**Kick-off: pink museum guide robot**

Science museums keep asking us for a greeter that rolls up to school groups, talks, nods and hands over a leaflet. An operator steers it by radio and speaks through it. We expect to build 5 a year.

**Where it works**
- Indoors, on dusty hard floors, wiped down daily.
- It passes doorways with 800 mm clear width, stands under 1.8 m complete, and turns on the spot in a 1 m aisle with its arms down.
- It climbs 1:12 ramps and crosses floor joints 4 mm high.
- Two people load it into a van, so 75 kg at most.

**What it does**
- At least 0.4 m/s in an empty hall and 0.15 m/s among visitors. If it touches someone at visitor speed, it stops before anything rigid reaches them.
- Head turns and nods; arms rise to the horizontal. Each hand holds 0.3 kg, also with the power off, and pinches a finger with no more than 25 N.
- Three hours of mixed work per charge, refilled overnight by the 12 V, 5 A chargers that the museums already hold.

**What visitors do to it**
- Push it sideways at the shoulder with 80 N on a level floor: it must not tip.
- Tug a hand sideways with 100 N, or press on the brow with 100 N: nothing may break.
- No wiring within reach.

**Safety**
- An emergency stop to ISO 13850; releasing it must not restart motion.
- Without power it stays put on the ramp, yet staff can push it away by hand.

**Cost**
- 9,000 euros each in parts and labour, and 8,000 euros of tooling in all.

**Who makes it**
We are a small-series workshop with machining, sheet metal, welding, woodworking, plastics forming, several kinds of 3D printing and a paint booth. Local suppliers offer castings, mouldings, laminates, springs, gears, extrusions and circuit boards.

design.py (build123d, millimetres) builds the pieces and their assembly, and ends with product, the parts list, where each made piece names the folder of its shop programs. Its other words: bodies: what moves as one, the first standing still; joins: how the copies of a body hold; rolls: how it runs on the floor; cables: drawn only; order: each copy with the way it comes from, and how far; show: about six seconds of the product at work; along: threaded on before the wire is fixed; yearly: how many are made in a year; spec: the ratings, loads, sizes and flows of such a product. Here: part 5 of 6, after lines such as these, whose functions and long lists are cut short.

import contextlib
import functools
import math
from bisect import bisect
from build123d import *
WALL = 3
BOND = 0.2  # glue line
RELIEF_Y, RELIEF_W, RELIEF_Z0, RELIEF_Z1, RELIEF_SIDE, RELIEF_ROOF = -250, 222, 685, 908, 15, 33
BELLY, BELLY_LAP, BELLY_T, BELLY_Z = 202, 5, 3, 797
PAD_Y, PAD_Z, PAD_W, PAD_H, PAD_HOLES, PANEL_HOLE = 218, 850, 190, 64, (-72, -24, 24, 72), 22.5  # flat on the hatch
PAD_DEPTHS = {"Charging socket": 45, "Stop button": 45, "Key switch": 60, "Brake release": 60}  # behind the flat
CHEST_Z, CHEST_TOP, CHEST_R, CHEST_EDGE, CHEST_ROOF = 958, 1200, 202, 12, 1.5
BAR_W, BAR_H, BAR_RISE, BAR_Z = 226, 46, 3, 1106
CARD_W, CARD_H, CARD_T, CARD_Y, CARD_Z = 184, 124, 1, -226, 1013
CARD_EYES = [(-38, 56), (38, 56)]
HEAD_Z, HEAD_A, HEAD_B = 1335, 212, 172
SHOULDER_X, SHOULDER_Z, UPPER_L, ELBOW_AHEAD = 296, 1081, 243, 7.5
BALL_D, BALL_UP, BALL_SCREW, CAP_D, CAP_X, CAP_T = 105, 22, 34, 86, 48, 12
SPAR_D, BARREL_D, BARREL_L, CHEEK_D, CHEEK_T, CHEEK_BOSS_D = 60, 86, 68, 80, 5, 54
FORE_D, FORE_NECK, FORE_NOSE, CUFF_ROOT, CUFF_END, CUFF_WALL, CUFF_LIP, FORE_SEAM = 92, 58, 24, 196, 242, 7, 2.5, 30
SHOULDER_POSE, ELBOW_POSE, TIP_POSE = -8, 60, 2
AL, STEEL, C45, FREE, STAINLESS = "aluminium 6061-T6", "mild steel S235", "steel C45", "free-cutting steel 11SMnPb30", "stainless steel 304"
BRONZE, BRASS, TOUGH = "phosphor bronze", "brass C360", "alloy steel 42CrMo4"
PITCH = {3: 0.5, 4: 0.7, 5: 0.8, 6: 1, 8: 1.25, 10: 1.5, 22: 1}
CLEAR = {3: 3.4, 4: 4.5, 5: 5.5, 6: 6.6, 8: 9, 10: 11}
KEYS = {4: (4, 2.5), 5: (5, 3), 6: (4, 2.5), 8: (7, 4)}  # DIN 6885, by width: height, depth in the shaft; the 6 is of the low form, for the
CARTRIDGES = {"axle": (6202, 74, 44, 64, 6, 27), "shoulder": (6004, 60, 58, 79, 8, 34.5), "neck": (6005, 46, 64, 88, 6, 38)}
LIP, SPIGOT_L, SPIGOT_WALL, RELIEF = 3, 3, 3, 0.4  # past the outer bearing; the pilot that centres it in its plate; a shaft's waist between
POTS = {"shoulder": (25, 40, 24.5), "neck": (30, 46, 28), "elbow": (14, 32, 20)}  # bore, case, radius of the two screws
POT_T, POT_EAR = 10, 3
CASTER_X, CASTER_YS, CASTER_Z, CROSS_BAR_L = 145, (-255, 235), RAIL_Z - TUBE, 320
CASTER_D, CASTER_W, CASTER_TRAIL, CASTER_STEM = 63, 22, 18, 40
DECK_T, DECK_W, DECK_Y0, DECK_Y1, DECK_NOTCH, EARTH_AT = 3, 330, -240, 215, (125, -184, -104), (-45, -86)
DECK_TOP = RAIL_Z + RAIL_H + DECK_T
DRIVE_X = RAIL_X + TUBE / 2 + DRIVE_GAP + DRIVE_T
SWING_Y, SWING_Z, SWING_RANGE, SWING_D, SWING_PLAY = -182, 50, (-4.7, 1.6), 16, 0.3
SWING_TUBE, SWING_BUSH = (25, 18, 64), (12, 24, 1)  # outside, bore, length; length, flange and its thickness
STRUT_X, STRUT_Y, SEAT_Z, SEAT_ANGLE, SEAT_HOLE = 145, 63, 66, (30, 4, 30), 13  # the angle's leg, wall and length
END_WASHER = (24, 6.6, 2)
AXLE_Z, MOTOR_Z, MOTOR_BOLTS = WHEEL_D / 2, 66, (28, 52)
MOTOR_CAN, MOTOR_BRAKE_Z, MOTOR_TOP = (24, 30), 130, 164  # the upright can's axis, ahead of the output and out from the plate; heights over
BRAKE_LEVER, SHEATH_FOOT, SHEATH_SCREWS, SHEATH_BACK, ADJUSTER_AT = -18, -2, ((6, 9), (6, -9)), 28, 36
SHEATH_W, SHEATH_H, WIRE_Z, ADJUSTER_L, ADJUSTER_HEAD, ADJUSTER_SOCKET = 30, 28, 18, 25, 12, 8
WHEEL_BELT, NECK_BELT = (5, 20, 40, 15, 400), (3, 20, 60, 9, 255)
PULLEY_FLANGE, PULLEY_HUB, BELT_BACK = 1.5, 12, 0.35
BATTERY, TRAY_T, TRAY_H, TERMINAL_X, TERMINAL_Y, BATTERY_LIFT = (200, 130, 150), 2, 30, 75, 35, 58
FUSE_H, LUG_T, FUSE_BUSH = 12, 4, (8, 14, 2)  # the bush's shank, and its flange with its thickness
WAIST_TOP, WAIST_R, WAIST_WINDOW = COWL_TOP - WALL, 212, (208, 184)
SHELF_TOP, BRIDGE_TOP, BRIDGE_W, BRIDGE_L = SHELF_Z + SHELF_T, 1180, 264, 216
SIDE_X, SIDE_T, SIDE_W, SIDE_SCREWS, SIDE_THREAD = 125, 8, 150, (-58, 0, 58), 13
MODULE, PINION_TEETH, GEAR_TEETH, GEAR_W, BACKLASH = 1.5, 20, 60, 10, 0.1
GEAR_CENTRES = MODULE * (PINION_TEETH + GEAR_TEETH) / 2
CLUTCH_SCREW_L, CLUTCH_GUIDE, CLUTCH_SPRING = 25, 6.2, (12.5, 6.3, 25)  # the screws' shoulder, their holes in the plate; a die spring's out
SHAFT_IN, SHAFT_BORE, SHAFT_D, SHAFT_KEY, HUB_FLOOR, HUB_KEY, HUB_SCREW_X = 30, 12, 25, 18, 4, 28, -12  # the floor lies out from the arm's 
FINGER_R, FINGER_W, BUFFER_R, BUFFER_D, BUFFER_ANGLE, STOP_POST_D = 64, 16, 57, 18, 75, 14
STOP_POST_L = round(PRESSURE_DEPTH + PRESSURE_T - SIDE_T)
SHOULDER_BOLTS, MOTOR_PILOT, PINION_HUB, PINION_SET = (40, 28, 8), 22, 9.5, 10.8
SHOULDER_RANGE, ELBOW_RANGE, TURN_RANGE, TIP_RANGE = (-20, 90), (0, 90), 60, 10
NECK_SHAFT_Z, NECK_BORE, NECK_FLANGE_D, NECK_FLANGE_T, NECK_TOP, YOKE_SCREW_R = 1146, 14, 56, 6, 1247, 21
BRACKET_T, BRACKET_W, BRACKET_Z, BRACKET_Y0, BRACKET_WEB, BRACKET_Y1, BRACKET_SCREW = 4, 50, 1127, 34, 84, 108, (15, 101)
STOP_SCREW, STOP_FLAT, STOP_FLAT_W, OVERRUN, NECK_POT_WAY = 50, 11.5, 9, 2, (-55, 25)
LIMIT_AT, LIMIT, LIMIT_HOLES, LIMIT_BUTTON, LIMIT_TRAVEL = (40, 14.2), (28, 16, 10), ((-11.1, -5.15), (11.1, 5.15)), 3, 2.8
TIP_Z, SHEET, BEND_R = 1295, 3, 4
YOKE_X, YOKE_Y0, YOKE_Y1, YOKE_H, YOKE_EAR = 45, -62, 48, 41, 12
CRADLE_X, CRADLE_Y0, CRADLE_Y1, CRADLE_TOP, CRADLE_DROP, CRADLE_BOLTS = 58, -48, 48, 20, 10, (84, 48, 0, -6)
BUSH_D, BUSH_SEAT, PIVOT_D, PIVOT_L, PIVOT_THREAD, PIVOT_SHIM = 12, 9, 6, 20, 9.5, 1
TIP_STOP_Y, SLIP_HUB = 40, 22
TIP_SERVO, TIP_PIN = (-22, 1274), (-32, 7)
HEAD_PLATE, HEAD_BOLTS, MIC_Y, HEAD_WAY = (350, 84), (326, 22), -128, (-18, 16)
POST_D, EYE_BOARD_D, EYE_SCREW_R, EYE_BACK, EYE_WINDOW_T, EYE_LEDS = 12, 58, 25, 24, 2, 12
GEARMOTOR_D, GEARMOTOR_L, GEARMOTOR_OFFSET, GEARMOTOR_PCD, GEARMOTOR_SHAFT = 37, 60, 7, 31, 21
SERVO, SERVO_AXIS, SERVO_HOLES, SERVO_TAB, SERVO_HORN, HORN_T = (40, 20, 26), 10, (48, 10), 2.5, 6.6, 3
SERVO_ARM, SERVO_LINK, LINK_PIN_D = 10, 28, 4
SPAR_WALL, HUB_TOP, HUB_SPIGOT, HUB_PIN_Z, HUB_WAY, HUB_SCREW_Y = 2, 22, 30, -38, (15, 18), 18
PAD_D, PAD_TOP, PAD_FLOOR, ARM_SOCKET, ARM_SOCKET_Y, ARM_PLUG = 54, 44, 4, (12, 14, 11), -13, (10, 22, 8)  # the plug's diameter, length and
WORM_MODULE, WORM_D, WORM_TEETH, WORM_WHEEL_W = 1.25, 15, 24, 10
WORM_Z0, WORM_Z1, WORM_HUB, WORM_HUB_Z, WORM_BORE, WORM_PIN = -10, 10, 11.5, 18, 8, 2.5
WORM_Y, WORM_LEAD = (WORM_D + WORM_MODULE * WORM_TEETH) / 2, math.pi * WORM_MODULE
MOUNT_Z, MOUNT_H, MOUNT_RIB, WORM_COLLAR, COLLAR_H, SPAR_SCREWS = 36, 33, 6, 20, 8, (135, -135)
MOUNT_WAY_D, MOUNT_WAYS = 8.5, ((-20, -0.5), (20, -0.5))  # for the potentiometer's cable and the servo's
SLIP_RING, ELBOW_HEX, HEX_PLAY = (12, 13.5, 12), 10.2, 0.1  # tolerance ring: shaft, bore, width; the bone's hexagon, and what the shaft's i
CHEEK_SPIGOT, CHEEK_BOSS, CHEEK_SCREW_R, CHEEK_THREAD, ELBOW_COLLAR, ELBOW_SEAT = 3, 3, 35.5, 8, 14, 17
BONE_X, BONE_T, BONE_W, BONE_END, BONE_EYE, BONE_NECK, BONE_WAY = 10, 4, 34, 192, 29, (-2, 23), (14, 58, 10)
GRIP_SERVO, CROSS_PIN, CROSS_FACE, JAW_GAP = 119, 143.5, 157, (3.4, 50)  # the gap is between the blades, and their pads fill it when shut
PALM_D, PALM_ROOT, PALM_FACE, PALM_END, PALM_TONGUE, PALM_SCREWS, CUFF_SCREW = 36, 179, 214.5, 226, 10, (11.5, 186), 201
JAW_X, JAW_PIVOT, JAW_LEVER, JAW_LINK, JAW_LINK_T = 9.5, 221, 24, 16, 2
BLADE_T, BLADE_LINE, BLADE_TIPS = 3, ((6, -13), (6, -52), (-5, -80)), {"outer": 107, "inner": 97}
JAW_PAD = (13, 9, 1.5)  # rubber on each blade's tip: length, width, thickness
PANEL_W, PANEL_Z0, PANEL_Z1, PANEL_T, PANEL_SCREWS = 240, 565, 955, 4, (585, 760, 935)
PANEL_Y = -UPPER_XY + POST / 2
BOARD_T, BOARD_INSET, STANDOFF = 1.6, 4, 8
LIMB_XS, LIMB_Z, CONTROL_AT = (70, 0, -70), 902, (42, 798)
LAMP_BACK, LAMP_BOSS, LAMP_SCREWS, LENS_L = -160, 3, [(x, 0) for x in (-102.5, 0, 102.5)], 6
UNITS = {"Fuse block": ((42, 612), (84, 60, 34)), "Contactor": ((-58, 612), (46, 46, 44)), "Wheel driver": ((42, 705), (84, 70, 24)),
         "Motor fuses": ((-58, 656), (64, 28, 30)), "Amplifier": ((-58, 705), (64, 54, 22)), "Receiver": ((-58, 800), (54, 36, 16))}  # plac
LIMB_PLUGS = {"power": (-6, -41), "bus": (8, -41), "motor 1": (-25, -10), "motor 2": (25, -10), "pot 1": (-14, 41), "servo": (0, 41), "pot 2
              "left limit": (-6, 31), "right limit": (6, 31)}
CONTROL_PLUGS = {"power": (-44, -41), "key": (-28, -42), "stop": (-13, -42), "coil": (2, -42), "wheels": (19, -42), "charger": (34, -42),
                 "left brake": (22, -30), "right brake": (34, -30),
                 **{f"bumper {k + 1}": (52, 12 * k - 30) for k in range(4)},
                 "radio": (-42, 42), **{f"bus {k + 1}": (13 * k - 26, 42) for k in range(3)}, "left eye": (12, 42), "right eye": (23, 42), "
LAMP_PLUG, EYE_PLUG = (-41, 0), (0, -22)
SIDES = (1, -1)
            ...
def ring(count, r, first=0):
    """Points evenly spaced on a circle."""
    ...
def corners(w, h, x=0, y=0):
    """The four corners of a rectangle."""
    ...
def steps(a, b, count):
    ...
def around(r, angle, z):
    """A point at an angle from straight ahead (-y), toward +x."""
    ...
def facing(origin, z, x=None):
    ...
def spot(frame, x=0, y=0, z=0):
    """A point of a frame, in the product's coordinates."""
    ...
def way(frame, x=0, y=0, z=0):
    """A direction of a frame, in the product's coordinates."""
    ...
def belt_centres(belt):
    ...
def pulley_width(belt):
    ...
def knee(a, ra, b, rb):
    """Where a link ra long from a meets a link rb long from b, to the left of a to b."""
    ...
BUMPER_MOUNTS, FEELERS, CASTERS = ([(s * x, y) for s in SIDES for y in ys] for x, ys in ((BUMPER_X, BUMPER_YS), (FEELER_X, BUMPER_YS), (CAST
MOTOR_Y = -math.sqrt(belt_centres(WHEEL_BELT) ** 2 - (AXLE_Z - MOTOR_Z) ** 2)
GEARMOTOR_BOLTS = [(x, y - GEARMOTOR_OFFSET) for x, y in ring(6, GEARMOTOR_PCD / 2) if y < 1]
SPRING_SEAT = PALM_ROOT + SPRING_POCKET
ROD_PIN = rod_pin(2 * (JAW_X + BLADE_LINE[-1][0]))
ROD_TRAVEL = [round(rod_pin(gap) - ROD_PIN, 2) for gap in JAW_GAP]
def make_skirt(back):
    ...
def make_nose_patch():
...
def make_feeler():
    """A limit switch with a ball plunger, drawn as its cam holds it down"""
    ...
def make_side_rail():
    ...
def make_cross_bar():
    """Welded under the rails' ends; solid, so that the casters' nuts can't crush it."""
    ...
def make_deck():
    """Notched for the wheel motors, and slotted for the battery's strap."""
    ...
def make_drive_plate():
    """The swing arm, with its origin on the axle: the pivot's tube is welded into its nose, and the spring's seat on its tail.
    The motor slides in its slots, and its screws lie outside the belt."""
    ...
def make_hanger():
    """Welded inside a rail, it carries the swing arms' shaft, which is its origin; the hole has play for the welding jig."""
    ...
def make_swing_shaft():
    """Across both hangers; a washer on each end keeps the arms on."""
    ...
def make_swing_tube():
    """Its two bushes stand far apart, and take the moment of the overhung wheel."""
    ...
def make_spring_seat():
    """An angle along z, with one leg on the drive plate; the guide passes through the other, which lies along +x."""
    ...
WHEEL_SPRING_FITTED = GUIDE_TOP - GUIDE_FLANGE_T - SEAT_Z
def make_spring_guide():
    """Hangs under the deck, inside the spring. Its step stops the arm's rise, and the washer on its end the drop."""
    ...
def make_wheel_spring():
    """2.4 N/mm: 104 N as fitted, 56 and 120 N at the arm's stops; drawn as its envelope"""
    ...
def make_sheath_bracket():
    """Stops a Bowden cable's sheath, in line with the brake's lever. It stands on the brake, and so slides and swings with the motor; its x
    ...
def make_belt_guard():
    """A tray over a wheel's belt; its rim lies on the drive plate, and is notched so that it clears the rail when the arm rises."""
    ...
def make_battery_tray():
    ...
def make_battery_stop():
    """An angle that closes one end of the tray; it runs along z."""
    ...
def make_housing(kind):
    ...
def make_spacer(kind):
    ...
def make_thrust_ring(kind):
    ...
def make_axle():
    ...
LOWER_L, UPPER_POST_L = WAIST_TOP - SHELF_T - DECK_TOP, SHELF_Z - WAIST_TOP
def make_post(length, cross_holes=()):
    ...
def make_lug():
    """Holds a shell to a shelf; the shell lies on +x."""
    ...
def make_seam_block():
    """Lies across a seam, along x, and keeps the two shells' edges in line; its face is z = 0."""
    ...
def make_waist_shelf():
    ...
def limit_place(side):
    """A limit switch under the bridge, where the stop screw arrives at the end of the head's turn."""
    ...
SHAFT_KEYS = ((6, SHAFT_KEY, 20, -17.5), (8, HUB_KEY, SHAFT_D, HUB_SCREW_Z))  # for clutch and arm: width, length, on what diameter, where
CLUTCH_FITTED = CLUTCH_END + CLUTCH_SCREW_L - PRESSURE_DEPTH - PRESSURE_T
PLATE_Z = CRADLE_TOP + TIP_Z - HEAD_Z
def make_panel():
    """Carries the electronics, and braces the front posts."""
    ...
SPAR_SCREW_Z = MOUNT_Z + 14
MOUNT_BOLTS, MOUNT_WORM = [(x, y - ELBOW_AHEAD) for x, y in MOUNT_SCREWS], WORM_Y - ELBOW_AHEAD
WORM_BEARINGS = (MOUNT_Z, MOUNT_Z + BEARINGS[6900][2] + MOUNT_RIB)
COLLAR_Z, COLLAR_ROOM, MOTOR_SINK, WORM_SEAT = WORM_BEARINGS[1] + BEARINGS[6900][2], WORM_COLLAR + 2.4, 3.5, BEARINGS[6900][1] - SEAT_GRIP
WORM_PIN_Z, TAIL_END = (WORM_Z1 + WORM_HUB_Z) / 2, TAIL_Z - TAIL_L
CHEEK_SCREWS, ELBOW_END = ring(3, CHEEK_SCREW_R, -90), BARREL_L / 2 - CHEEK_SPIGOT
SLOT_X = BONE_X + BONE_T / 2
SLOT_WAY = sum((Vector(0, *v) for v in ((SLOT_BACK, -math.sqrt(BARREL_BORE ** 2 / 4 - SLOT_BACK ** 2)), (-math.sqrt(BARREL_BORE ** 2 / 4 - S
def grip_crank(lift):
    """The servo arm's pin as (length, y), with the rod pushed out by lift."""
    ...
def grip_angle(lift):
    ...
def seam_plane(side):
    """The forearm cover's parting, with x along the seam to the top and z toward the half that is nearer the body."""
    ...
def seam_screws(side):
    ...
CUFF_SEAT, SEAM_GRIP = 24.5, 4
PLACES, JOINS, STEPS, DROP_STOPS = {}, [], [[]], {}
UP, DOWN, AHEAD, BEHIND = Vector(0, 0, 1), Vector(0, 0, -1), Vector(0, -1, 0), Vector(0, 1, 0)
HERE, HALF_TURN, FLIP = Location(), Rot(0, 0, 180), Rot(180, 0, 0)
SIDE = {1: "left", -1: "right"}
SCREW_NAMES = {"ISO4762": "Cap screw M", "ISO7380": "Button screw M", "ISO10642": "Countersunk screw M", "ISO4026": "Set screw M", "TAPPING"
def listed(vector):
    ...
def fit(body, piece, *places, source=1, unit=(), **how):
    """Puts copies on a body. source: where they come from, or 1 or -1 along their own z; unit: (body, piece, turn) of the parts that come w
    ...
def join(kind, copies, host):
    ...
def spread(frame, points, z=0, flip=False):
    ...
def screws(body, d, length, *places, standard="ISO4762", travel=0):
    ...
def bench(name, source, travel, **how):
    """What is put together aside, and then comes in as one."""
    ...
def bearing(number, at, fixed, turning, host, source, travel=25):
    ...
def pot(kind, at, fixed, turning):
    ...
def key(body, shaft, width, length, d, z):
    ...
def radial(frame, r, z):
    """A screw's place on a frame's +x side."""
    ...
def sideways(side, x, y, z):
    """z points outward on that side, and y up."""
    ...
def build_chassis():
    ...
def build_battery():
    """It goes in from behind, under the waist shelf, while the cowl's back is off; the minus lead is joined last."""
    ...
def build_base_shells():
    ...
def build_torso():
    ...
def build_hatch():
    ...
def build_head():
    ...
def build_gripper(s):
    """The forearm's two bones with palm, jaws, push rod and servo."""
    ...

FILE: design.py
def build_arm(s):
    side, at, elbow = SIDE[s], ARM[s], ELBOW[s]
    upper, fore, worm = f"{side} upper arm", f"{side} forearm", f"{side} elbow worm"
    outward = at * (HERE if s > 0 else HALF_TURN)
    shaft, cheeks = FORE[s] * facing((0, 0, 0), (1, 0, 0), DOWN), [elbow * sideways(k, BARREL_L / 2, 0, 0) for k in SIDES]
    key(upper, at * facing((s * (SIDE_X - SHOULDER_X), 0, 0), (s, 0, 0), DOWN), *SHAFT_KEYS[1])
    with bench(f"{side} arm", Vector(s, 0, 0), 90):
        barrel, = fit(upper, "Elbow barrel", elbow)
        mount, axis = elbow * Pos(0, ELBOW_AHEAD, MOUNT_Z), elbow * Pos(0, WORM_Y, 0)
        join("press", fit(upper, "Worm bush", axis * Pos(0, 0, TAIL_END), travel=75), barrel)
        with bench(f"{side} worm drive", way(elbow, z=1), 80):
            plug, = fit(upper, "Worm mount", mount)
            with bench(f"{side} worm", way(elbow, z=-1), 35):  # each bearing is pressed by the ring that is tight
                spindle, = fit(worm, "Worm shaft", axis)
                rings = [bearing(6900, axis * Pos(0, 0, WORM_BEARINGS[0]), upper, worm, plug, 1, 30)]
                screw, = fit(worm, "Worm", axis, source=-1, travel=50)
                join("press", fit(worm, "Worm pin", axis * facing((-5, 0, WORM_PIN_Z), (1, 0, 0)), travel=15), screw)  # drawn as squeezed in its hole
            rings.append(bearing(6900, axis * Pos(0, 0, WORM_BEARINGS[1]), upper, worm, plug, 1))
            join("press", rings, spindle)
            fit(worm, "Worm collar", axis * Pos(0, 0, COLLAR_Z))
            motor = axis * Pos(0, 0, MOUNT_Z + MOUNT_H)
            fit(upper, "Elbow motor", motor, unit=[(worm, "Elbow motor shaft", 90)])
            screws(upper, 3, 35, *spread(axis, GEARMOTOR_BOLTS, MOUNT_Z + MOTOR_SINK, True))
            screws(worm, 4, 8, radial(axis * Rot(0, 0, 90), 10.5, COLLAR_Z + COLLAR_H / 2), standard="ISO4026")
        screws(upper, 4, 40, *spread(mount, MOUNT_BOLTS, MOUNT_H))
        with bench(f"{side} worm wheel", None, 0, path=[listed(way(elbow, y=-6)), [-60, 0, 0]]):
            wheel, = fit(fore, "Worm wheel", shaft)  # slips on its ring when the forearm is forced; one body with it
            slip, = fit(fore, "Tolerance ring", shaft * Pos(0, 0, (BONE_X - WORM_WHEEL_W / 2 - SLIP_RING[2]) / 2))
        with bench(f"{side} gripper", way(elbow, *SLOT_WAY), 80):
            build_gripper(s)
        spindle, = fit(fore, "Elbow shaft", shaft, source=-1, travel=80)
        join("press", [wheel, spindle], slip)
        fit(fore, "Elbow thrust ring", shaft * Pos(0, 0, BONE_X + BONE_T))
        for k, cheek in zip(SIDES, cheeks):
            with bench(f"{side} cheek {1 + (k < 0)}", Vector(k, 0, 0), 30):
                bearing(6000, cheek * Pos(0, 0, -CHEEK_SPIGOT), upper, fore, fit(upper, "Elbow cheek", cheek)[0], -1)
                if k < 0:
                    join("press", [pot("elbow", cheek * Pos(0, 0, -CHEEK_SPIGOT) * FLIP, upper, fore)], spindle)
            screws(upper, 3, 12, *spread(cheek, CHEEK_SCREWS, CHEEK_T), standard="ISO10642")
        fit(upper, "Spar", at, travel=120)
        screws(upper, 3, 8, *[at * facing(around(SPAR_D / 2, a, SPAR_SCREW_Z - UPPER_L), around(1, a, 0)) for a in SPAR_SCREWS], standard="ISO7380")
        hub, = fit(upper, "Arm hub", outward, travel=40)
        join("press", fit(upper, "Spring pin", at * facing((0, -SPAR_D / 2, HUB_PIN_Z), (0, 1, 0)), travel=65), hub)  # drawn as squeezed in its hole
        shell, = fit(upper, "Upper arm shell", outward, travel=190)
        screws(upper, 4, 12, *spread(at, ring(2, HUB_SCREW_Y, 90), HUB_TOP + PAD_FLOOR))
        socket, = fit(upper, "Arm socket", ARM_SOCKETS[s])
        join("glue", [socket], shell)
        parting = FORE[s] * Location(seam_plane(s))
        fit(fore, f"Forearm outer {side}", FORE[s], source=(way(parting, z=-1) + way(FORE[s], z=-0.55)).normalized(), travel=60)
        screws(fore, 4, 14, FORE[s] * facing((s * CUFF_SEAT, 0, -CUFF_SCREW), (s, 0, 0)))
        fit(fore, f"Forearm inner {side}", FORE[s], source=(way(parting, z=1) + way(FORE[s], z=-0.55)).normalized(), travel=60)
        screws(fore, 2.9, 13, *[FORE[s] * facing(p + seam_plane(s).z_dir * SEAM_GRIP, seam_plane(s).z_dir) for p in seam_screws(s)], standard="TAPPING")
    screws(upper, 6, 16, outward * Pos(HUB_SCREW_X, 0, HUB_TOP), travel=45)
    join("press", fit(upper, "Arm plug", ARM_SOCKETS[s] * facing((0, ARM_SOCKET[1] / 2 - ARM_PLUG[2], ARM_SOCKET[2] / 2), (0, 1, 0)), travel=12), socket)
    fit(upper, "Shoulder dome", outward, travel=60)
    screws(upper, 2.9, 9.5, *[at * dome_screw(k) * Pos(0, 0, -0.8) for k in SIDES], standard="TAPPING")
    join("glue", fit(upper, "Shoulder cap", outward * facing((CAP_X, 0, 0), (1, 0, 0))), shell)


BATTERY_TOP, LINK_X = DECK_TOP + TRAY_T + BATTERY[2], YOKE_X + SERVO_HORN + HORN_T
PANEL = facing((0, PANEL_Y, PANEL_Z0), BEHIND, (-1, 0, 0))
BELLY_AT = facing((0, RELIEF_Y + WALL + BOND + BELLY_T, BELLY_Z), AHEAD, (1, 0, 0))
LAMP_AT = facing((0, LAMP_BACK + LAMP_BOSS + BOARD_T, BAR_Z), AHEAD, (1, 0, 0))
CARD_AT = facing((0, CARD_Y, CARD_Z), AHEAD, (1, 0, 0))
TIP = Pos(0, 0, TIP_Z) * Rot(-TIP_POSE, 0, 0)
HEAD = TIP * Pos(0, 0, HEAD_Z - TIP_Z)
CRANK = knee(TIP_SERVO, SERVO_ARM, tuple(spot(TIP, 0, *TIP_PIN))[1:], SERVO_LINK)
ARM = {s: Pos(s * SHOULDER_X, 0, SHOULDER_Z) * Rot(-SHOULDER_POSE, 0, 0) for s in SIDES}
ELBOW = {s: ARM[s] * Pos(0, -ELBOW_AHEAD, -UPPER_L) for s in SIDES}
FORE = {s: ELBOW[s] * Rot(-ELBOW_POSE, 0, 0) for s in SIDES}
ARM_SOCKETS = {s: ARM[s] * Pos(s * HUB_SCREW_X, ARM_SOCKET_Y, PAD_TOP + BOND / 2) for s in SIDES}
SWING = {s: f"{SIDE[s]} swing arm" for s in SIDES}
BRAKE = {s: Pos(s * (DRIVE_X + MOTOR_CAN[1]), MOTOR_Y - MOTOR_CAN[0], MOTOR_Z + MOTOR_TOP) * Rot(0, 0, 90) for s in SIDES}
EARTH = Pos(*EARTH_AT, DECK_TOP) * Rot(0, 0, -90)
CASTER_NAMES = {(x, y): f"{SIDE[math.copysign(1, x)]} {'front' if y < 0 else 'rear'} caster" for x, y in CASTERS}

build_chassis()
build_base_shells()
build_torso()
for s in SIDES:
    build_arm(s)
build_head()
build_battery()
build_hatch()
fit("card", "Name card", CARD_AT)


def copies(piece, part):
    return [at * part for _, at in PLACES[piece]]


# ---------------------------------------------------------------- cables
def cable(d, *route, finish="black rubber"):
    """A cable along straight runs with rounded corners; a body's name in the route takes the points after it."""
    body, points = "base", []
    for item in route:
        if isinstance(item, str):
            body = item
        else:
            points.append((body, Vector(item)))
    runs = [b[1] - a[1] for a, b in zip(points, points[1:])]
    wants = [0, *(4.2 * d * tan(u.get_angle(v) / 2) + d for u, v in zip(runs, runs[1:])), 0]
    through = [(*points[0], runs[0])]
    for k in range(1, len(points) - 1):
        (owner, corner), u, v = points[k], runs[k - 1], runs[k]
        back = wants[k] * min(1, *(0.97 * run.length / (wants[k] + other) for run, other in ((u, wants[k - 1]), (v, wants[k + 1]))))
        through += [(owner, corner - u.normalized() * back, u), (owner, corner + v.normalized() * back, v)]
    through.append((*points[-1], runs[-1]))
    return {"d": d, "finish": finish, "through": [[owner, listed(at), listed(along.normalized())] for owner, at, along in through]}


def lead(at, lane):
    """From a terminal on the panel straight back to the lane that the cable runs in."""
    return [at, Vector(at.X, lane, at.Z)]


def terminal(unit, k, lane=-25):
    (x, z), (w, _, depth) = UNITS[unit]
    return lead(spot(PANEL, x + steps(8 - w / 2, w / 2 - 8, 3)[k], z - PANEL_Z0, PANEL_T + depth), lane)


def plug(board, name, lane=-50):
    """board: "control", or the side of a limb board, 0 for the head's."""
    (x, z), (u, v) = (CONTROL_AT, CONTROL_PLUGS[name]) if board == "control" else ((LIMB_XS[1 + board], LIMB_Z), LIMB_PLUGS[name])
    return lead(spot(PANEL, x + u, z + v - PANEL_Z0, STANDOFF + BOARD_T), lane)


def jumper(d, a, b, **look):
    return cable(d, *a, *b[::-1], **look)


def hatch_lead(k):
    x, y = PAD_HOLES[k], PAD_Y - list(PAD_DEPTHS.values())[k]
    return [(x, y, PAD_Z), (x, y - 45, PAD_Z), (x, 80, PAD_Z - 150)]


def supply_cables():
    out = [cable(6, (s * TERMINAL_X, TERMINAL_Y - 22, BATTERY_TOP + 6 + 2 * (s + 1)), (s * TERMINAL_X, -60, BATTERY_TOP + 6 + 2 * (s + 1)), (s * TERMINAL_X, -56, WAIST_TOP + 40),
                 *terminal("Fuse block", k)[::-1], finish=colour) for s, k, colour in ((1, 3, "red rubber"), (-1, 0, "black rubber"))]
    out += [jumper(6, terminal("Fuse block", 2, -15), terminal("Contactor", 0, -15), finish="red rubber"),
            jumper(6, terminal("Contactor", 3, -20), terminal("Motor fuses", 0, -20), finish="red rubber"),
            jumper(6, terminal("Fuse block", 0, -20), terminal("Motor fuses", 1, -20)), jumper(6, terminal("Motor fuses", 3, -20), terminal("Wheel driver", 1, -20)),
            jumper(4, terminal("Fuse block", 0), terminal("Amplifier", 3)), jumper(4, terminal("Fuse block", 1), plug("control", "power", -25)),
            jumper(4, hatch_lead(2), terminal("Fuse block", 1), finish="red rubber"), jumper(4, hatch_lead(2), terminal("Amplifier", 0), finish="red rubber"),
            jumper(3, hatch_lead(0), plug("control", "charger", -25)),
            jumper(4, terminal("Contactor", 1), plug("control", "coil", -25)), jumper(3, terminal("Wheel driver", 2, -45), plug("control", "wheels", -45)),
            jumper(3, terminal("Receiver", 3, -50), plug("control", "radio")), jumper(3, terminal("Receiver", 1, -50), terminal("Amplifier", 1, -50)),
            jumper(5, hatch_lead(0), terminal("Fuse block", 1)), jumper(4, hatch_lead(1), plug("control", "stop", -25)), jumper(4, hatch_lead(2), plug("control", "key", -25))]
    for board in (-1, 0, 1):
        out += [jumper(5, terminal("Motor fuses", 2, -20), plug(board, "power", -20)), jumper(3, plug("control", f"bus {board + 2}", -40), plug(board, "bus", -60))]
    for s in SIDES:
        brake, top = functools.partial(spot, BRAKE[s]), MOTOR_Z + MOTOR_TOP
        out.append(cable(7, SWING[s], brake(-9, s * 14), brake(-9, s * 14, 60), "base", (s * 90, -78, top + 100), (s * 90, -78, WAIST_TOP + 40), (s * 40, -10, 620),
                         *terminal("Wheel driver", 0 if s > 0 else 3, -10)[::-1]))
        out.append(cable(3, SWING[s], brake(BRAKE_LEVER - 7, 0, 10), brake(BRAKE_LEVER - 7, 0, 70), "base", (s * 80, -78, top + 115), (s * 80, -78, WAIST_TOP + 40), (s * 30, -5, 620),
                         *plug("control", f"{SIDE[s]} brake", -30)[::-1]))
        seat = brake(ADJUSTER_AT + ADJUSTER_HEAD - ADJUSTER_SOCKET, 0, WIRE_Z)  # a Bowden cable's sheath ends in the adjuster, and its wire goes on to the lever
        out.append(cable(5, *hatch_lead(3), (s * 60, 40, 600), (seat.X, 10, 500), (seat.X, 10, seat.Z), SWING[s], seat, finish="grey plastic"))
        out.append(cable(1.6, SWING[s], seat, brake(BRAKE_LEVER, 0, WIRE_Z), finish="steel"))
    for k, (x, y) in enumerate(FEELERS, 1):
        s, end = math.copysign(1, x), math.copysign(1, y)
        out.append(cable(3, (x, y - 8 * end, 142), (x, 160 * end, 142), (s * 112, 110 * end, 142), (s * 112, 55 * end, 165), (s * 136, 25 * end, 240), (s * 136, 25 * end, WAIST_TOP + 40),
                         (x, -5, 600), *plug("control", f"bumper {k}", -30)[::-1]))
    earth = spot(EARTH, 0, -22, LUG_T / 2)
    out.append(cable(4, (-TERMINAL_X, TERMINAL_Y - 22, BATTERY_TOP + 6), (-TERMINAL_X, -20, BATTERY_TOP + 6), (-95, earth.Y, BATTERY_TOP + 6), (-95, earth.Y, earth.Z + 0.5), earth + Vector(0, 0, 0.5)))
    speaker, lamps = spot(BELLY_AT, 20, 0, -48), spot(LAMP_AT, *LAMP_PLUG)
    return out + [cable(4, *terminal("Amplifier", 2, -45), (138, -55, 730), (138, -135, 770), speaker + Vector(0, 40, 0), speaker),
                  cable(4, *plug("control", "lamps", -35), (-45, -45, 1020), lamps + Vector(0, 35, 0), lamps)]


def arm_cables(s):
    upper, fore, z = f"{SIDE[s]} upper arm", f"{SIDE[s]} forearm", SHOULDER_Z - GEAR_CENTRES
    out = [cable(4, *plug(s, "motor 1"), (s * 70, s * 55, 1010), (s * 95, s * 125, z), (s * (SIDE_X + 16), s * 125, z), (s * (SIDE_X + 16), s * 95, z))]
    x = s * (SIDE_X + CARTRIDGES["shoulder"][1] + LIP + POT_T / 2)
    out.append(cable(3, *plug(s, "pot 1"), (s * 70, -60, 1010), (s * 100, -92, SHOULDER_Z), (s * 150, -92, SHOULDER_Z), (x, -42, SHOULDER_Z), (x, -POTS["shoulder"][1] / 2, SHOULDER_Z)))
    arm, elbow, hand = (functools.partial(spot, frame[s]) for frame in (ARM, ELBOW, FORE))
    motor_top, slot, (pot_way, servo_way) = MOUNT_Z + MOUNT_H + GEARMOTOR_L, BONE_WAY[2], MOUNT_WAYS
    ends = {"motor 2": (3.2, [elbow(0, WORM_Y - GEARMOTOR_OFFSET, motor_top + 20), elbow(0, WORM_Y - GEARMOTOR_OFFSET, motor_top)]),
            "pot 2": (0, [elbow(*pot_way, motor_top + 15), elbow(*pot_way, 29), elbow(POT_T - 2 - ELBOW_END, -6, 15)]),
            "servo": (-3.2, [elbow(*servo_way, motor_top + 15), elbow(*servo_way, 20), elbow(27, -26, 8), fore, hand(27, slot, -13), hand(SLOT_X, slot, -26), hand(SLOT_X, slot, -46),
                             hand(21, slot, -56), hand(22, 0, -68), hand(22, 0, SERVO[0] - SERVO_AXIS - GRIP_SERVO)])}
    socket, mouth = functools.partial(spot, ARM_SOCKETS[s]), ARM_SOCKET[1] / 2
    for name, (k, end) in ends.items():  # from the board through the shaft to the plug, and from the socket down the arm
        x, lane, y, z = s * (HUB_WAY[0] + k), s * (HUB_SCREW_X - k), 31 + k, PAD_TOP + ARM_SOCKET[2] - 2
        out.append(cable(3, *plug(s, name), (s * 45, k - 30, 1010), arm(s * (50 - SHOULDER_X), k, 0), upper, arm(s * 2, k, 0), arm(x, 4, 0), arm(x, 4, z), arm(x, y, z), arm(lane, y, z),
                         socket(-s * k, mouth + ARM_PLUG[1] - ARM_PLUG[2], ARM_SOCKET[2] / 2)))
        out.append(cable(3, upper, socket(-s * k, -mouth, z - PAD_TOP), arm(lane, -y - 1, z), arm(x, -y, z), arm(x, -5, z), arm(x, -5, -66), *end))
    return out


def head_cables():
    head, y = functools.partial(spot, HEAD), belt_centres(NECK_BELT) - GEARMOTOR_OFFSET
    pot_z = BRIDGE_TOP + CARTRIDGES["neck"][1] + LIP + POT_T / 2
    out = [cable(4, *plug(0, "motor 1"), (0, y, 1020), (0, y, BRACKET_Z - GEARMOTOR_L)),
           cable(3, *plug(0, "pot 1"), (-10, -45, 1020), (*NECK_POT_WAY, 1120), (*NECK_POT_WAY, pot_z), (-45, 0, pot_z), (-POTS["neck"][1] / 2, 0, pot_z))]
    out += [cable(3, *plug(0, f"{SIDE[s]} limit"), (s * 40, -40, 1100), spot(limit_place(s), 0, 3, -30), spot(limit_place(s), 0, 3, 0)) for s in SIDES]
    up = lambda x, y, top: [(x, y - 30, 1010), (x, y, 1100), "neck", (x, y, top)]
    out.append(cable(3, *plug(0, "servo"), *up(2.3, -2.3, 1262), (2, -28, TIP_SERVO[1]), (YOKE_X - SERVO[2], -32, TIP_SERVO[1])))
    out.append(cable(3, *terminal("Receiver", 0, -35), *up(-2.3, -2.3, 1270), "head", head(0, -48, PLATE_Z - 10), head(0, -70, PLATE_Z - 2.5), head(0, MIC_Y + 8, PLATE_Z - 2.5)))
    for s in SIDES:
        eye = HEAD * Location(eye_plane(s)) * Pos(*EYE_PLUG, -EYE_BACK - BOARD_T)
        out.append(cable(3, *plug("control", f"{SIDE[s]} eye", -30), *up(s * 2.3, 2.3, 1262), "head", head(s * 2.3, HEAD_WAY[0], PLATE_Z - 16), head(s * 2.3, HEAD_WAY[0], 8), spot(eye, z=-35), spot(eye)))
    return out


def card_cord():
    """Gold cord, from the card's eyes up the chest and round the neck."""
    x, z = CARD_EYES[1]
    half = [(x, CARD_Y - 4, CARD_Z + z), (x, CARD_Y + 10, CARD_Z + z), (56, -203, BAR_Z + 20), (76, -190, CHEST_TOP - 14), (82, -170, CHEST_TOP + 1), (95, -20, CHEST_TOP + 3),
            (94, 40, CHEST_TOP + 3), (40, 94, CHEST_TOP + 3)]
    other = [(-x, y, z) for x, y, z in half[::-1]]
    return cable(2, "card", half[0], "base", *half[1:], *other[:-1], "card", other[-1], finish="#d9a21b fabric")


# ---------------------------------------------------------------- pieces, joints and drives
PINK, SILVER, PALE, GREY = "#e8a0ac paint", "#c4c8cc paint", "#e9e2d6 paint", "#8b8480 paint"
MADE = [  # material, finish, pieces
    ("ABS", PINK, ["Skirt", "Skirt back", "Cowl", "Cowl back", "Column front", "Rear hatch", "Chest front", "Chest back", "Head dome", "Head bowl"]),
    ("ABS", PALE, ["Chest trim"]),
    ("ABS", "black plastic", ["Lug", "Seam block", "Head bracket"]),
    ("PETG", "black plastic", ["Belt guard"]),
    ("resin", PINK, ["Speaker cover", "Chin rib", "Upper arm shell", "Shoulder cap", *(f"{piece} {side}" for piece in ("Eye socket", "Forearm inner", "Forearm outer") for side in SIDE.values())]),
    ("resin", SILVER, ["Shoulder dome", "Ear pod"]),
    ("resin", PALE, ["Crest", "Grille", "Flank rib", "Lamp panel", *(f"{level} stripe {side}" for level in ("Top", "Middle", "Low") for side in SIDE.values())]),
    ("resin", GREY, ["Neck sleeve", "Nose patch"]),
    ("resin", "dark grey plastic", ["Bumper cam"]),
    ("acrylic", "#ece4dc plastic", ["Belly panel"]),
    ("acrylic", "#ffa21f plastic", ["Eye window"]),
    ("card", "#e9bd1c paint", ["Name card"]),
    (STEEL, "black paint", ["Side rail", "Cross bar", "Hanger", "Drive plate", "Swing tube", "Spring seat", "Deck", "Battery tray", "Battery stop"]),
    (STEEL, "zinc steel", ["Pressure plate", "Sheath bracket", "Neck bracket", "Yoke", "Cradle"]),
    (C45, "blackened steel", ["Axle", "Swing shaft", "Shoulder shaft", "Shoulder gear", "Shoulder pinion", "Clutch hub", "Neck shaft", "Elbow shaft", "Worm shaft"]),
    (FREE, "blackened steel", ["Axle thrust ring", "Neck thrust ring", "Elbow thrust ring", "Worm collar", "Push rod", "Stop post", "Spring guide"]),
    (AL, "aluminium", ["Lower post", "Upper post", "Waist shelf", "Chest shelf", "Side plate", "Bridge", "Panel", "Head plate", "Crown post", "Arm hub", "Worm mount",
                       "Elbow barrel", "Elbow cheek", "Bone tie", "Jaw carrier", *(f"{kind} {part}" for kind in ("Axle", "Shoulder", "Neck") for part in ("housing", "spacer"))]),
    (AL, "#5a5048 aluminium", ["Palm"]),
    (AL, PINK, ["Spar"]),
    (TOUGH, "blackened steel", ["Bone", "Second bone"]),
    (STAINLESS, "stainless steel", ["Outer blade", "Inner blade", "Jaw link", "Servo link", "Grip link"]),
    ("spring steel", "steel", ["Grip spring", "Wheel spring"]),
    (BRONZE, "bronze", ["Tip bush"]),
    (BRASS, "brass", ["Crosshead"]),
    ("FR4", "green plastic", ["Control board", "Limb board", "Lamp board", "Eye board"]),
]


def thread(d, start, end, male=False):
    return {"male": male, "d": d, "pitch": PITCH[d], "from": list(start), "to": list(end)}


def tapped(d, points, z0, z1):
    return [thread(d, (x, y, z0), (x, y, z1)) for x, y in points]


def bought(name, grams, finish, material="steel", threads=()):
    return {"bought": name, "grams": grams, "finish": finish, "material": material, **({"threads": list(threads)} if threads else {})}


def unit(piece, moving, name, grams, finish, threads=(), moving_threads=(), material="steel"):
    """A bought unit's fixed and moving part."""
    return {piece: bought(name, grams[0], finish, material, threads), f"{piece} {moving}": bought(name, grams[1], "steel" if material == "steel" else "white plastic", material, moving_threads)}


def pulley(belt, large, bore, hub, grams, screw=0, metal="aluminium", more=""):
    z = pulley_width(belt) + PULLEY_HUB / 2
    return bought(f"HTD {belt[0]}M pulley, {belt[1 + large]} teeth, {belt[3]} wide, bore {bore}{more}", grams, metal, metal, [thread(screw, (hub / 2, 0, z), (bore / 2, 0, z))] if screw else ())

def pieces():
    out = {name: {"folder": name.lower().replace(" ", "_"), "material": material, "finish": finish} for material, finish, names in MADE for name in names}
    for name in PLACES:
        for standard, start in SCREW_NAMES.items():
            if name.startswith(start):
                out[name] = {"bought": f"{standard} {name.split()[-1]}", **({"finish": "blackened steel"} if standard in ("ISO4762", "TAPPING") else {})}
        kind, size = (name.split() + [""])[:2]
        if kind in ("Bearing", "Pin"):
            out[name] = {"bought": f"{'BEARING' if kind == 'Bearing' else 'ISO2338'} {size}"}
        elif kind == "Key" and "x" in size:
            out[name] = bought(f"parallel key DIN 6885 A {size.replace('x', f' x {KEYS[int(size[0])][0]} x ')}", round(0.0075 * int(size[0]) * KEYS[int(size[0])][0] * int(size[2:]), 1), "steel")
    out |= {name: {"bought": part} for name, part in {"Lock nut M10": "ISO7040 M10", "Lock nut M5": "ISO7040 M5", "Lock nut M6": "ISO7040 M6", "Nut M6": "ISO4032 M6", "Washer M6": "ISO7089 M6",
                                                      "Insert M4": "INSERT M4x8", "Insert M5": "INSERT M5x8", "Standoff": f"STANDOFF M3x{STANDOFF}"}.items()}
    name = f"swivel caster {CASTER_D} mm, {CASTER_Z} high, M10 stem, 60 kg"
    out |= {"Caster stem": bought(name, 80, "zinc steel", threads=[thread(10, (0, 0, CASTER_STEM), (0, 0, 0), True)]),
            "Caster fork": bought(name, 170, "zinc steel"), "Caster wheel": bought(name, 75, "grey rubber", "polyurethane")}
    for s, side in SIDE.items():
        name = (f"reversible worm gear motor 12 V 80 W, 130 rpm, 3.5 N m, peak 8 N m, {side} hand, with Hall encoder and spring-applied brake 12 V 8 W, 4 N m at the output, "
                "with release lever and lever microswitch 24 V 3 A")
        taps = tapped(6, corners(*MOTOR_BOLTS), 0, 14) + [thread(4, at, at - Vector(0, 8, 0)) for at in brake_taps(s)]
        out |= unit(f"{side.capitalize()} wheel motor", "shaft", name, (1900, 60), "black paint", taps)
    out |= unit("Shoulder motor", "shaft", "worm gear motor 5840, 12 V 25 W, 20 rpm, 6 N m, peak 8 N m, shaft 8 x 25, pilot 22", (360, 20), "zinc steel", tapped(4, corners(*SHOULDER_BOLTS), 0, 10))
    out |= unit("Neck motor", "shaft", "gear motor 37 mm, 12 V 6 W, 22 rpm, 0.8 N m, peak 1.2 N m", (200, 8), "zinc steel", tapped(3, GEARMOTOR_BOLTS, 0, 7))
    out |= unit("Elbow motor", "shaft", "gear motor 37 mm, 12 V 20 W, 200 rpm, 0.5 N m, peak 1 N m", (200, 8), "zinc steel", tapped(3, GEARMOTOR_BOLTS, 0, 7))
    out |= unit("Servo", "arm", "programmable servo 40 x 20, steel gears, 6.5 V, 1.1 N m continuous, 4.4 N m stall, limit set to 1.5 N m, with metal arm", (72, 3), "black plastic", (), tapped(3, [(SERVO_ARM, 0)], SERVO_HORN + HORN_T, SERVO_HORN))
    out |= unit("Limit switch", "button", "microswitch V3 with short lever, 24 V 1 A", (7, 0.3), "black plastic", material="PA6")
    for joint, (bore, case, _) in POTS.items():
        out |= unit(f"{joint.capitalize()} pot", "rotor", f"through-shaft potentiometer 10k, bore {bore}", (case // 2, 4), "blue plastic", material="PA6")
    fitting = [thread(22, (0, 0, 0), (0, 0, -14), True)]
    return out | {
        "Wheel": bought("drive wheel 150 x 40, polyurethane on aluminium, bore 15 with keyway", 850, "dark grey rubber", "polyurethane"),
        "Wheel pulley": pulley(WHEEL_BELT, 1, 15, 38, 170, more=" with keyway"), "Motor pulley": pulley(WHEEL_BELT, 0, 12, 24, 45, 4, more=" with keyway"),
        "Neck pulley": pulley(NECK_BELT, 1, 25, 44, 290, 8, "steel"), "Neck motor pulley": pulley(NECK_BELT, 0, 6, SLIP_HUB, 35, 4, more=", on a slip hub set to 1 N m"),
        "Wheel belt": bought("timing belt HTD 400-5M-15", 25, "black rubber", "rubber"), "Neck belt": bought("timing belt HTD 255-3M-9", 7, "black rubber", "rubber"),
        "End washer": bought("large washer 6.6 x 24 x 2", 7, "zinc steel"),
        "Battery": bought("sealed lead battery 12 V 33 Ah, with grips", 11000, "dark grey plastic", "ABS", tapped(6, [(s * TERMINAL_X, TERMINAL_Y) for s in SIDES], BATTERY[2] + 4, BATTERY[2] - 10)),
        "Main fuse": bought("terminal fuse 40 A with cable lug", 35, "red plastic", "copper"), "Cable lug": bought("cable lug M6 for 6 mm2", 10, "copper", "copper"),
        "Fuse bush": bought("flanged insulating bush M6 for terminal fuses", 1, "black plastic", "phenolic laminate"),
        "Terminal boot": bought("insulating boot for an M6 terminal fuse", 8, "red rubber", "rubber"),
        "Battery strap": bought("battery strap 25 mm with cam buckle", 60, "black fabric", "fabric"),
        "Bumper switch": bought("ball-plunger limit switch 24 V 1 A, make contact, pretravel 1, travel 5, 3 N", 45, "dark grey plastic", "PA6"),
        **{f"Cable bush {hole}": bought(f"ribbed nylon cable bush for a {hole} mm hole", 0.4, "black plastic", "PA6") for hole in (SHAFT_BORE, NECK_BORE)},
        "Bobbin": bought("rubber bobbin mount 20 x 40, 40 Shore A, 1.1 N/mm in shear, M6 male and female", 25, "black rubber", "rubber", [thread(6, (0, 0, 0), (0, 0, -10), True), thread(6, (0, 0, 40), (0, 0, 30))]),
        "Swing bush": bought(f"flanged polymer plain bearing {SWING_D} x {SWING_TUBE[1]} x {SWING_BUSH[0]}", 1.3, "dark grey plastic", "PA6-GF30"),
        "Cable adjuster": bought(f"Bowden cable adjuster M6 x {ADJUSTER_L} for a 5 mm sheath", 8, "zinc steel", threads=[thread(6, (0, 0, 0), (0, 0, -ADJUSTER_L), True)]),
        "Stop sleeve": bought(f"rubber tube {STOP_POST_D} x {BUFFER_D}, {STOP_POST_L} long", 3, "black rubber", "rubber"),
        "Tolerance ring": bought("tolerance ring 12 x 13.5 x 12, slips at 7 N m", 1, "stainless steel", "spring steel"),
        "Clutch lining": bought("friction ring 68 x 50 x 1.5 for slip hubs", 5, "brown plastic", "phenolic laminate"),
        "Clutch spring": bought(f"die spring ISO 10243 12.5 x 25, yellow, 58 N/mm, free {CLUTCH_SPRING[2]}, fitted {CLUTCH_FITTED:g}", 9, "yellow paint", "spring steel"),
        "Clutch screw": bought(f"shoulder screw ISO 7379 6 x {CLUTCH_SCREW_L}, M5", 9, "blackened steel", threads=[thread(5, (0, 0, 0), (0, 0, -PIVOT_THREAD), True)]),
        "Worm": bought(f"worm of a matched set, module {WORM_MODULE}, {WORM_TEETH}:1, centres {WORM_Y:g}: case-hardened and ground, bore {WORM_BORE}", 20, "steel", "case-hardening steel 16MnCr5"),
        "Worm wheel": bought(f"worm wheel of a matched set, module {WORM_MODULE}, {WORM_TEETH}:1, centres {WORM_Y:g}: throated, CuSn12, bore {SLIP_RING[1]}", 55, "bronze", BRONZE),
        "Worm pin": bought("spring pin ISO 8752 2.5 x 10", 0.3, "blackened steel", "spring steel"),
        "Worm bush": bought("oiled sintered bush 6 x 9 x 6", 1.4, "bronze", "sintered bronze"),
        "Shim pack": bought("shims DIN 988 6 x 12, to suit, about 1 mm", 0.7, "steel"),
        "Arm socket": bought("keyed cable socket 10 mm, 8 poles, 4 A, on a bonding foot", 4, "black plastic", "PA6"),
        "Arm plug": bought("keyed cable plug 10 mm, 8 poles, 4 A", 4, "black plastic", "PA6"),
        "Jaw pad": bought(f"self-adhesive rubber strip {JAW_PAD[1]} x {JAW_PAD[2]}, {JAW_PAD[0]} long", 0.2, "black rubber", "rubber"),
        "Spring pin": bought("spring pin ISO 8752 5 x 60", 6, "blackened steel", "spring steel"),
        "Link screw": bought("shoulder screw 4 x 3.4, M3", 1.2, "stainless steel", threads=[thread(3, (0, 0, 0), (0, 0, -3), True)]),
        "Pivot screw": bought(f"shoulder screw ISO 7379 6 x {PIVOT_L}, M5", 8, "blackened steel", threads=[thread(5, (0, 0, 0), (0, 0, -PIVOT_THREAD), True)]),
        "Fuse block": bought("blade fuse block, 6 ways with negative bus, 12 V 60 A", 160, "black plastic", "PA6"),
        "Motor fuses": bought("blade fuse block, 4 ways with negative bus, 12 V 60 A", 90, "black plastic", "PA6"),
        "Contactor": bought("DC contactor 12 V 60 A, coil 3 W with diode, with auxiliary make contact", 150, "black plastic", "PA6"),
        "Wheel driver": bought("two-channel motor driver 12 V, 2 x 25 A, with encoder inputs and brake outputs", 120, "black aluminium", "aluminium"),
        "Amplifier": bought("audio amplifier 12 V 15 W", 110, "aluminium", "aluminium"),
        "Receiver": bought("radio receiver 2.4 GHz with two-way audio, 5 V 1 W", 40, "dark grey plastic", "ABS"),
        "Speaker": bought("loudspeaker 100 mm, 4 ohm 15 W", 420, "black paint"),
        "Microphone": bought("electret microphone in a rubber foot", 8, "black plastic", "ABS", tapped(3, [(0, 0)], 0, -7)),
        "Antenna": bought("tapered stub antenna 92 mm on a spring foot, M6 stud", 25, "chrome", threads=[thread(6, (0, 0, 0), (0, 0, -28), True)]),
        "Amber lens": bought("lamp lens 8 mm, amber", 0.3, "#ffb030 plastic", "PC"), "Red lens": bought("lamp lens 8 mm, red", 0.3, "#e8483c plastic", "PC"),
        "Stop button": bought("latching emergency stop button 22 mm, 24 V 3 A", 50, "red plastic", "PA6", fitting),
        "Key switch": bought("key switch 22 mm, off, on and sprung start, three isolated poles 24 V 3 A: two make in on and start, the third in start only", 80, "chrome", "zinc", fitting),
        "Brake release": bought("key-locked pull knob 22 mm for two Bowden cables, stroke 12, locks in and out", 110, "chrome", "zinc", fitting),
        "Charging socket": bought("charging socket 22 mm, 3 poles, 12 V 10 A", 35, "black plastic", "PA6", fitting),
        "Ring nut": bought("ring nut M22 x 1", 3, "black plastic", "PA6", [thread(22, (0, 0, 0), (0, 0, 5))]),
    }


def hinge(name, on, at, axis, moves=None, span=None, **more):
    return {"name": name, "type": "hinge", "on": on, "moves": moves or name, "at": listed(Vector(at)), "axis": listed(Vector(axis)), **({"range": list(span)} if span else {}), **more}


def drive(joint, motor, output, k, rated, peak, speed, **more):
    return {"joint": joint, "by": [f"{motor}-{k}", f"{motor} {output}-{k}"], "rated": rated, "peak": peak, "speed": speed, **more}


def mechanism():
    """Ranges run from the pose as drawn; arms and head rise about -x."""
    rise, across = (-1, 0, 0), (1, 0, 0)
    joints = [hinge("head turn", "base", (0, 0, BRIDGE_TOP + 20), UP, "neck", (-TURN_RANGE, TURN_RANGE)),
              hinge("neck motor", "base", (0, belt_centres(NECK_BELT), BRACKET_Z), UP),
              hinge("head tip", "neck", (0, 0, TIP_Z), rise, "head", (-TIP_RANGE - TIP_POSE, TIP_RANGE - TIP_POSE)),
              hinge("tip crank", "neck", (YOKE_X, *TIP_SERVO), rise), hinge("tip link", "tip crank", (LINK_X, CRANK.X, CRANK.Y), rise),
              hinge("card", "base", spot(CARD_AT, 0, CARD_EYES[0][1]), rise, slack=True)]  # the card hangs on its cord
    loops = [{"between": ["tip link", "head"], "at": listed(spot(TIP, CRADLE_X - 2, *TIP_PIN)), "axis": list(across)}]
    couples = [{"follows": "neck motor", "drive": "head turn", "between": ["Neck motor pulley-1", "Neck pulley-1"], "belt": "Neck belt-1"}]
    drives = [drive("head turn", "Neck motor", "shaft", 1, 2, 3, 44), drive("head tip", "Servo", "arm", 3, 3, 4.5, 20)]
    springs, stops, tools, followers, pin = [], [], [], [], grip_crank(0)
    for (x, y), name in CASTER_NAMES.items():
        joints += [hinge(name, "base", (x, y, CASTER_Z - 10), UP), hinge(f"{name} wheel", name, (x, y + CASTER_TRAIL, CASTER_D / 2), across)]
    for k, (s, side) in enumerate(SIDE.items(), 1):
        upper, fore, slide, at = f"{side} upper arm", f"{side} forearm", f"{side} push rod", FORE[s]
        joints += [hinge(SWING[s], "base", (s * DRIVE_X, SWING_Y, SWING_Z), across, span=SWING_RANGE),  # the wheel drops below the casters only over a hollow
                   hinge(f"{side} wheel", SWING[s], (s * (DRIVE_X + 20), 0, AXLE_Z), across), hinge(f"{side} wheel motor", SWING[s], (s * DRIVE_X, MOTOR_Y, MOTOR_Z), across),
                   hinge(f"{side} shoulder", "base", (s * SHOULDER_X, 0, SHOULDER_Z), rise, upper, [a - SHOULDER_POSE for a in SHOULDER_RANGE]),
                   hinge(f"{side} shoulder motor", "base", (s * SIDE_X, 0, SHOULDER_Z - GEAR_CENTRES), rise),
                   hinge(f"{side} elbow", upper, at.position, rise, fore, [a - ELBOW_POSE for a in ELBOW_RANGE]),
                   hinge(f"{side} elbow worm", upper, spot(ELBOW[s], 0, WORM_Y, MOUNT_Z), way(ELBOW[s], z=1)),
                   hinge(f"{side} gripper", fore, spot(at, BONE_X, 0, -GRIP_SERVO), rise, f"{side} gripper crank", [round(grip_angle(0) - grip_angle(lift), 1) for lift in ROD_TRAVEL]),
                   hinge(f"{side} gripper link", f"{side} gripper crank", spot(at, -1, pin.Y, -pin.X), rise),  # the spring holds the slot's end on the crank's pin
                   {**hinge(slide, fore, spot(at, z=-CUFF_ROOT), way(at, z=-1), span=ROD_TRAVEL), "type": "slide"}]
        joints.append({**hinge(f"{side} limit", "base", spot(limit_place(s), 0, -LIMIT[1] / 2, 3), way(limit_place(s), y=1), span=(0, LIMIT_TRAVEL)), "type": "slide"})
        followers.append({"joint": f"{side} limit", "between": [f"Limit switch button-{k}", f"Cap screw M8x{STOP_SCREW}-1"], "toward": -1})
        for j, kind in ((s, "outer"), (-s, "inner")):
            joints += [hinge(f"{side} {kind} jaw", fore, spot(at, j * JAW_X, 0, -JAW_PIVOT), way(at, y=-j)), hinge(f"{side} {kind} link", slide, spot(at, 0, j, -ROD_PIN), way(at, y=1))]
            loops.append({"between": [f"{side} {kind} link", f"{side} {kind} jaw"], "at": listed(spot(at, j * JAW_X, j, -JAW_PIVOT - JAW_LEVER)), "axis": listed(way(at, y=1))})
        couples += [{"follows": f"{side} wheel motor", "drive": f"{side} wheel", "between": [f"Motor pulley-{k}", f"Wheel pulley-{k}"], "belt": f"Wheel belt-{k}"},
                    {"follows": f"{side} shoulder motor", "drive": f"{side} shoulder", "ratio": -GEAR_TEETH / PINION_TEETH, "between": [f"Shoulder pinion-{k}", f"Shoulder gear-{k}"]},
                    {"follows": f"{side} elbow worm", "drive": f"{side} elbow", "ratio": WORM_TEETH, "between": [f"Worm-{k}", f"Worm wheel-{k}"]}]
        loops.append({"between": [f"{side} gripper link", slide], "at": listed(spot(at, -1, 0, -CROSS_PIN)), "axis": list(across)})
        springs.append({"copy": f"Grip spring-{k}", "from": [fore, listed(spot(at, z=-SPRING_SEAT))], "to": [slide, listed(spot(at, z=-CROSS_FACE))]})
        springs.append({"copy": f"Wheel spring-{k}", "from": [SWING[s], [s * STRUT_X, STRUT_Y, SEAT_Z]], "to": ["base", [s * STRUT_X, STRUT_Y, SEAT_Z + WHEEL_SPRING_FITTED]]})
        stops += [{"joint": SWING[s], "at": end, "between": [f"Spring seat-{k}", other]} for end, other in zip(SWING_RANGE, (DROP_STOPS[s], f"Spring guide-{k}"))]
        drives += [drive(f"{side} wheel", f"{side.capitalize()} wheel motor", "shaft", 1, 6, 14, 384, brake=True), drive(f"{side} shoulder", "Shoulder motor", "shaft", k, 15, 18, 40),
                   drive(f"{side} elbow", "Elbow motor", "shaft", k, 5, 7, 50), drive(f"{side} gripper", "Servo", "arm", k, 1.1, 1.5, 35)]
        tools.append({"on": f"Outer blade-{k}", "at": listed(spot(at, z=-JAW_PIVOT - BLADE_TIPS["inner"])), "payload_kg": 0.3})
    return {"joints": joints, "stops": stops, "loops": loops, "couples": couples, "springs": springs, "followers": followers, "drives": drives, "tools": tools}


def bodies():
    out = {"base": []}
    for piece, places in PLACES.items():
        for k, (body, _) in enumerate(places, 1):
            out.setdefault(body, []).append(f"{piece}-{k}")
    return out


if __name__ == "__main__":
    assembly = Compound(children=[
        *copies("Side rail", make_side_rail()),  # Side rail
        *copies("Cross bar", make_cross_bar()),  # Cross bar
        *copies("Hanger", make_hanger()),  # Hanger
        *copies("Drive plate", make_drive_plate()),  # Drive plate
        *copies("Swing tube", make_swing_tube()),  # Swing tube
        *copies("Spring seat", make_spring_seat()),  # Spring seat
        *copies("Swing bush", make_swing_bush()),  # Swing bush
        *copies("Swing shaft", make_swing_shaft()),  # Swing shaft
        *copies("Wheel spring", make_wheel_spring()),  # Wheel spring
        *copies("Spring guide", make_spring_guide()),  # Spring guide
        *copies("Deck", make_deck()),  # Deck
        *copies("Battery tray", make_battery_tray()),  # Battery tray
        *copies("Battery stop", make_battery_stop()),  # Battery stop
        *copies("Lower post", make_post(LOWER_L)),  # Lower post
        *copies("Cap screw M8x20", make_screw("ISO4762", 8, 20)),  # Cap screw M8x20
        *copies("Caster stem", make_caster_stem()),  # Caster stem
        *copies("Caster fork", make_caster_fork()),  # Caster fork
        *copies("Caster wheel", make_caster_wheel()),  # Caster wheel
        *copies("Lock nut M10", make_nut(10, 16, 8.4, 3)),  # Lock nut M10
        *copies("Bobbin", make_bobbin()),  # Bobbin
        *copies("Nut M6", make_nut(6, 10, 5.2)),  # Nut M6
        *copies("Axle housing", make_housing("axle")),  # Axle housing
        *copies("Bearing 6202 outer", make_bearing_ring(6202, True)),  # Bearing 6202 outer
        *copies("Bearing 6202 inner", make_bearing_ring(6202, False)),  # Bearing 6202 inner
        *copies("Axle spacer", make_spacer("axle")),  # Axle spacer
        *copies("Cap screw M5x12", make_screw("ISO4762", 5, 12)),  # Cap screw M5x12
        *copies("Axle", make_axle()),  # Axle
        *copies("Axle thrust ring", make_thrust_ring("axle")),  # Axle thrust ring
        *copies("Key 5x25", make_key(5, 25)),  # Key 5x25
        *copies("Wheel pulley", make_pulley(WHEEL_BELT, 1, 15, 38, key=5)),  # Wheel pulley
        *copies("Wheel", make_wheel()),  # Wheel
        *copies("End washer", make_ring(*END_WASHER)),  # End washer
        *copies("Cap screw M6x16", make_screw("ISO4762", 6, 16)),  # Cap screw M6x16
        *copies("Left wheel motor", make_wheel_motor(1)),  # Left wheel motor
        *copies("Left wheel motor shaft", make_wheel_motor_shaft()),  # Left wheel motor shaft
        *copies("Washer M6", make_ring(12, 6.4, 1.6)),  # Washer M6
        *copies("Cap screw M6x20", make_screw("ISO4762", 6, 20)),  # Cap screw M6x20
        *copies("Key 4x25", make_key(4, 25)),  # Key 4x25
        *copies("Motor pulley", make_pulley(WHEEL_BELT, 0, 12, 24, 4, 4)),  # Motor pulley
        *copies("Set screw M5x6", make_screw("ISO4026", 5, 6)),  # Set screw M5x6
        *copies("Wheel belt", make_belt(WHEEL_BELT)),  # Wheel belt
        *copies("Sheath bracket", make_sheath_bracket()),  # Sheath bracket
        *copies("Cable adjuster", make_cable_adjuster()),  # Cable adjuster
        *copies("Right wheel motor", make_wheel_motor(-1)),  # Right wheel motor
        *copies("Right wheel motor shaft", make_wheel_motor_shaft()),  # Right wheel motor shaft
        *copies("Belt guard", make_belt_guard()),  # Belt guard
        *copies("Cap screw M5x70", make_screw("ISO4762", 5, 70)),  # Cap screw M5x70
        *copies("Battery", make_battery()),  # Battery
        *copies("Battery strap", make_battery_strap()),  # Battery strap
        *copies("Main fuse", make_lug_block(FUSE_H, FUSE_BUSH[0] + 0.2)),  # Main fuse
        *copies("Fuse bush", make_fuse_bush()),  # Fuse bush
        *copies("Cap screw M6x25", make_screw("ISO4762", 6, 25)),  # Cap screw M6x25
        *copies("Terminal boot", make_terminal_boot(FUSE_H + FUSE_BUSH[2] + 3.5)),  # Terminal boot
        *copies("Cable lug", make_lug_block(LUG_T, CLEAR[6])),  # Cable lug
        *copies("Cap screw M6x12", make_screw("ISO4762", 6, 12)),  # Cap screw M6x12
        *copies("Bumper switch", make_feeler()),  # Bumper switch
        *copies("Cap screw M3x6", make_screw("ISO4762", 3, 6)),  # Cap screw M3x6
        *copies("Cable bush 14", make_cable_bush(NECK_BORE)),  # Cable bush 14
        *copies("Skirt", make_skirt(False)),  # Skirt
        *copies("Skirt back", make_skirt(True)),  # Skirt back
        *copies("Seam block", make_seam_block()),  # Seam block
        *copies("Nose patch", make_nose_patch()),  # Nose patch
        *copies("Flank rib", make_flank_rib()),  # Flank rib
        *copies("Bumper cam", make_bumper_cam()),  # Bumper cam
        *copies("Waist shelf", make_waist_shelf()),  # Waist shelf
        *copies("Upper post", make_post(UPPER_POST_L, PANEL_SCREWS)),  # Upper post
        *copies("Cowl", make_cowl(False)),  # Cowl
        *copies("Cowl back", make_cowl(True)),  # Cowl back
        *copies("Grille", make_grille()),  # Grille
        *copies("Top stripe left", make_stripe(0, 1)),  # Top stripe left
        *copies("Top stripe right", make_stripe(0, -1)),  # Top stripe right
        *copies("Middle stripe left", make_stripe(1, 1)),  # Middle stripe left
        *copies("Middle stripe right", make_stripe(1, -1)),  # Middle stripe right
        *copies("Low stripe left", make_stripe(2, 1)),  # Low stripe left
        *copies("Low stripe right", make_stripe(2, -1)),  # Low stripe right
        *copies("Lug", make_lug()),  # Lug
        *copies("Insert M5", make_ring(6, 5, 8, -8)),  # Insert M5
        *copies("Cap screw M5x16", make_screw("ISO4762", 5, 16)),  # Cap screw M5x16
        *copies("Panel", make_panel()),  # Panel
        *copies("Standoff", make_ring(4.2, 3, STANDOFF)),  # Standoff
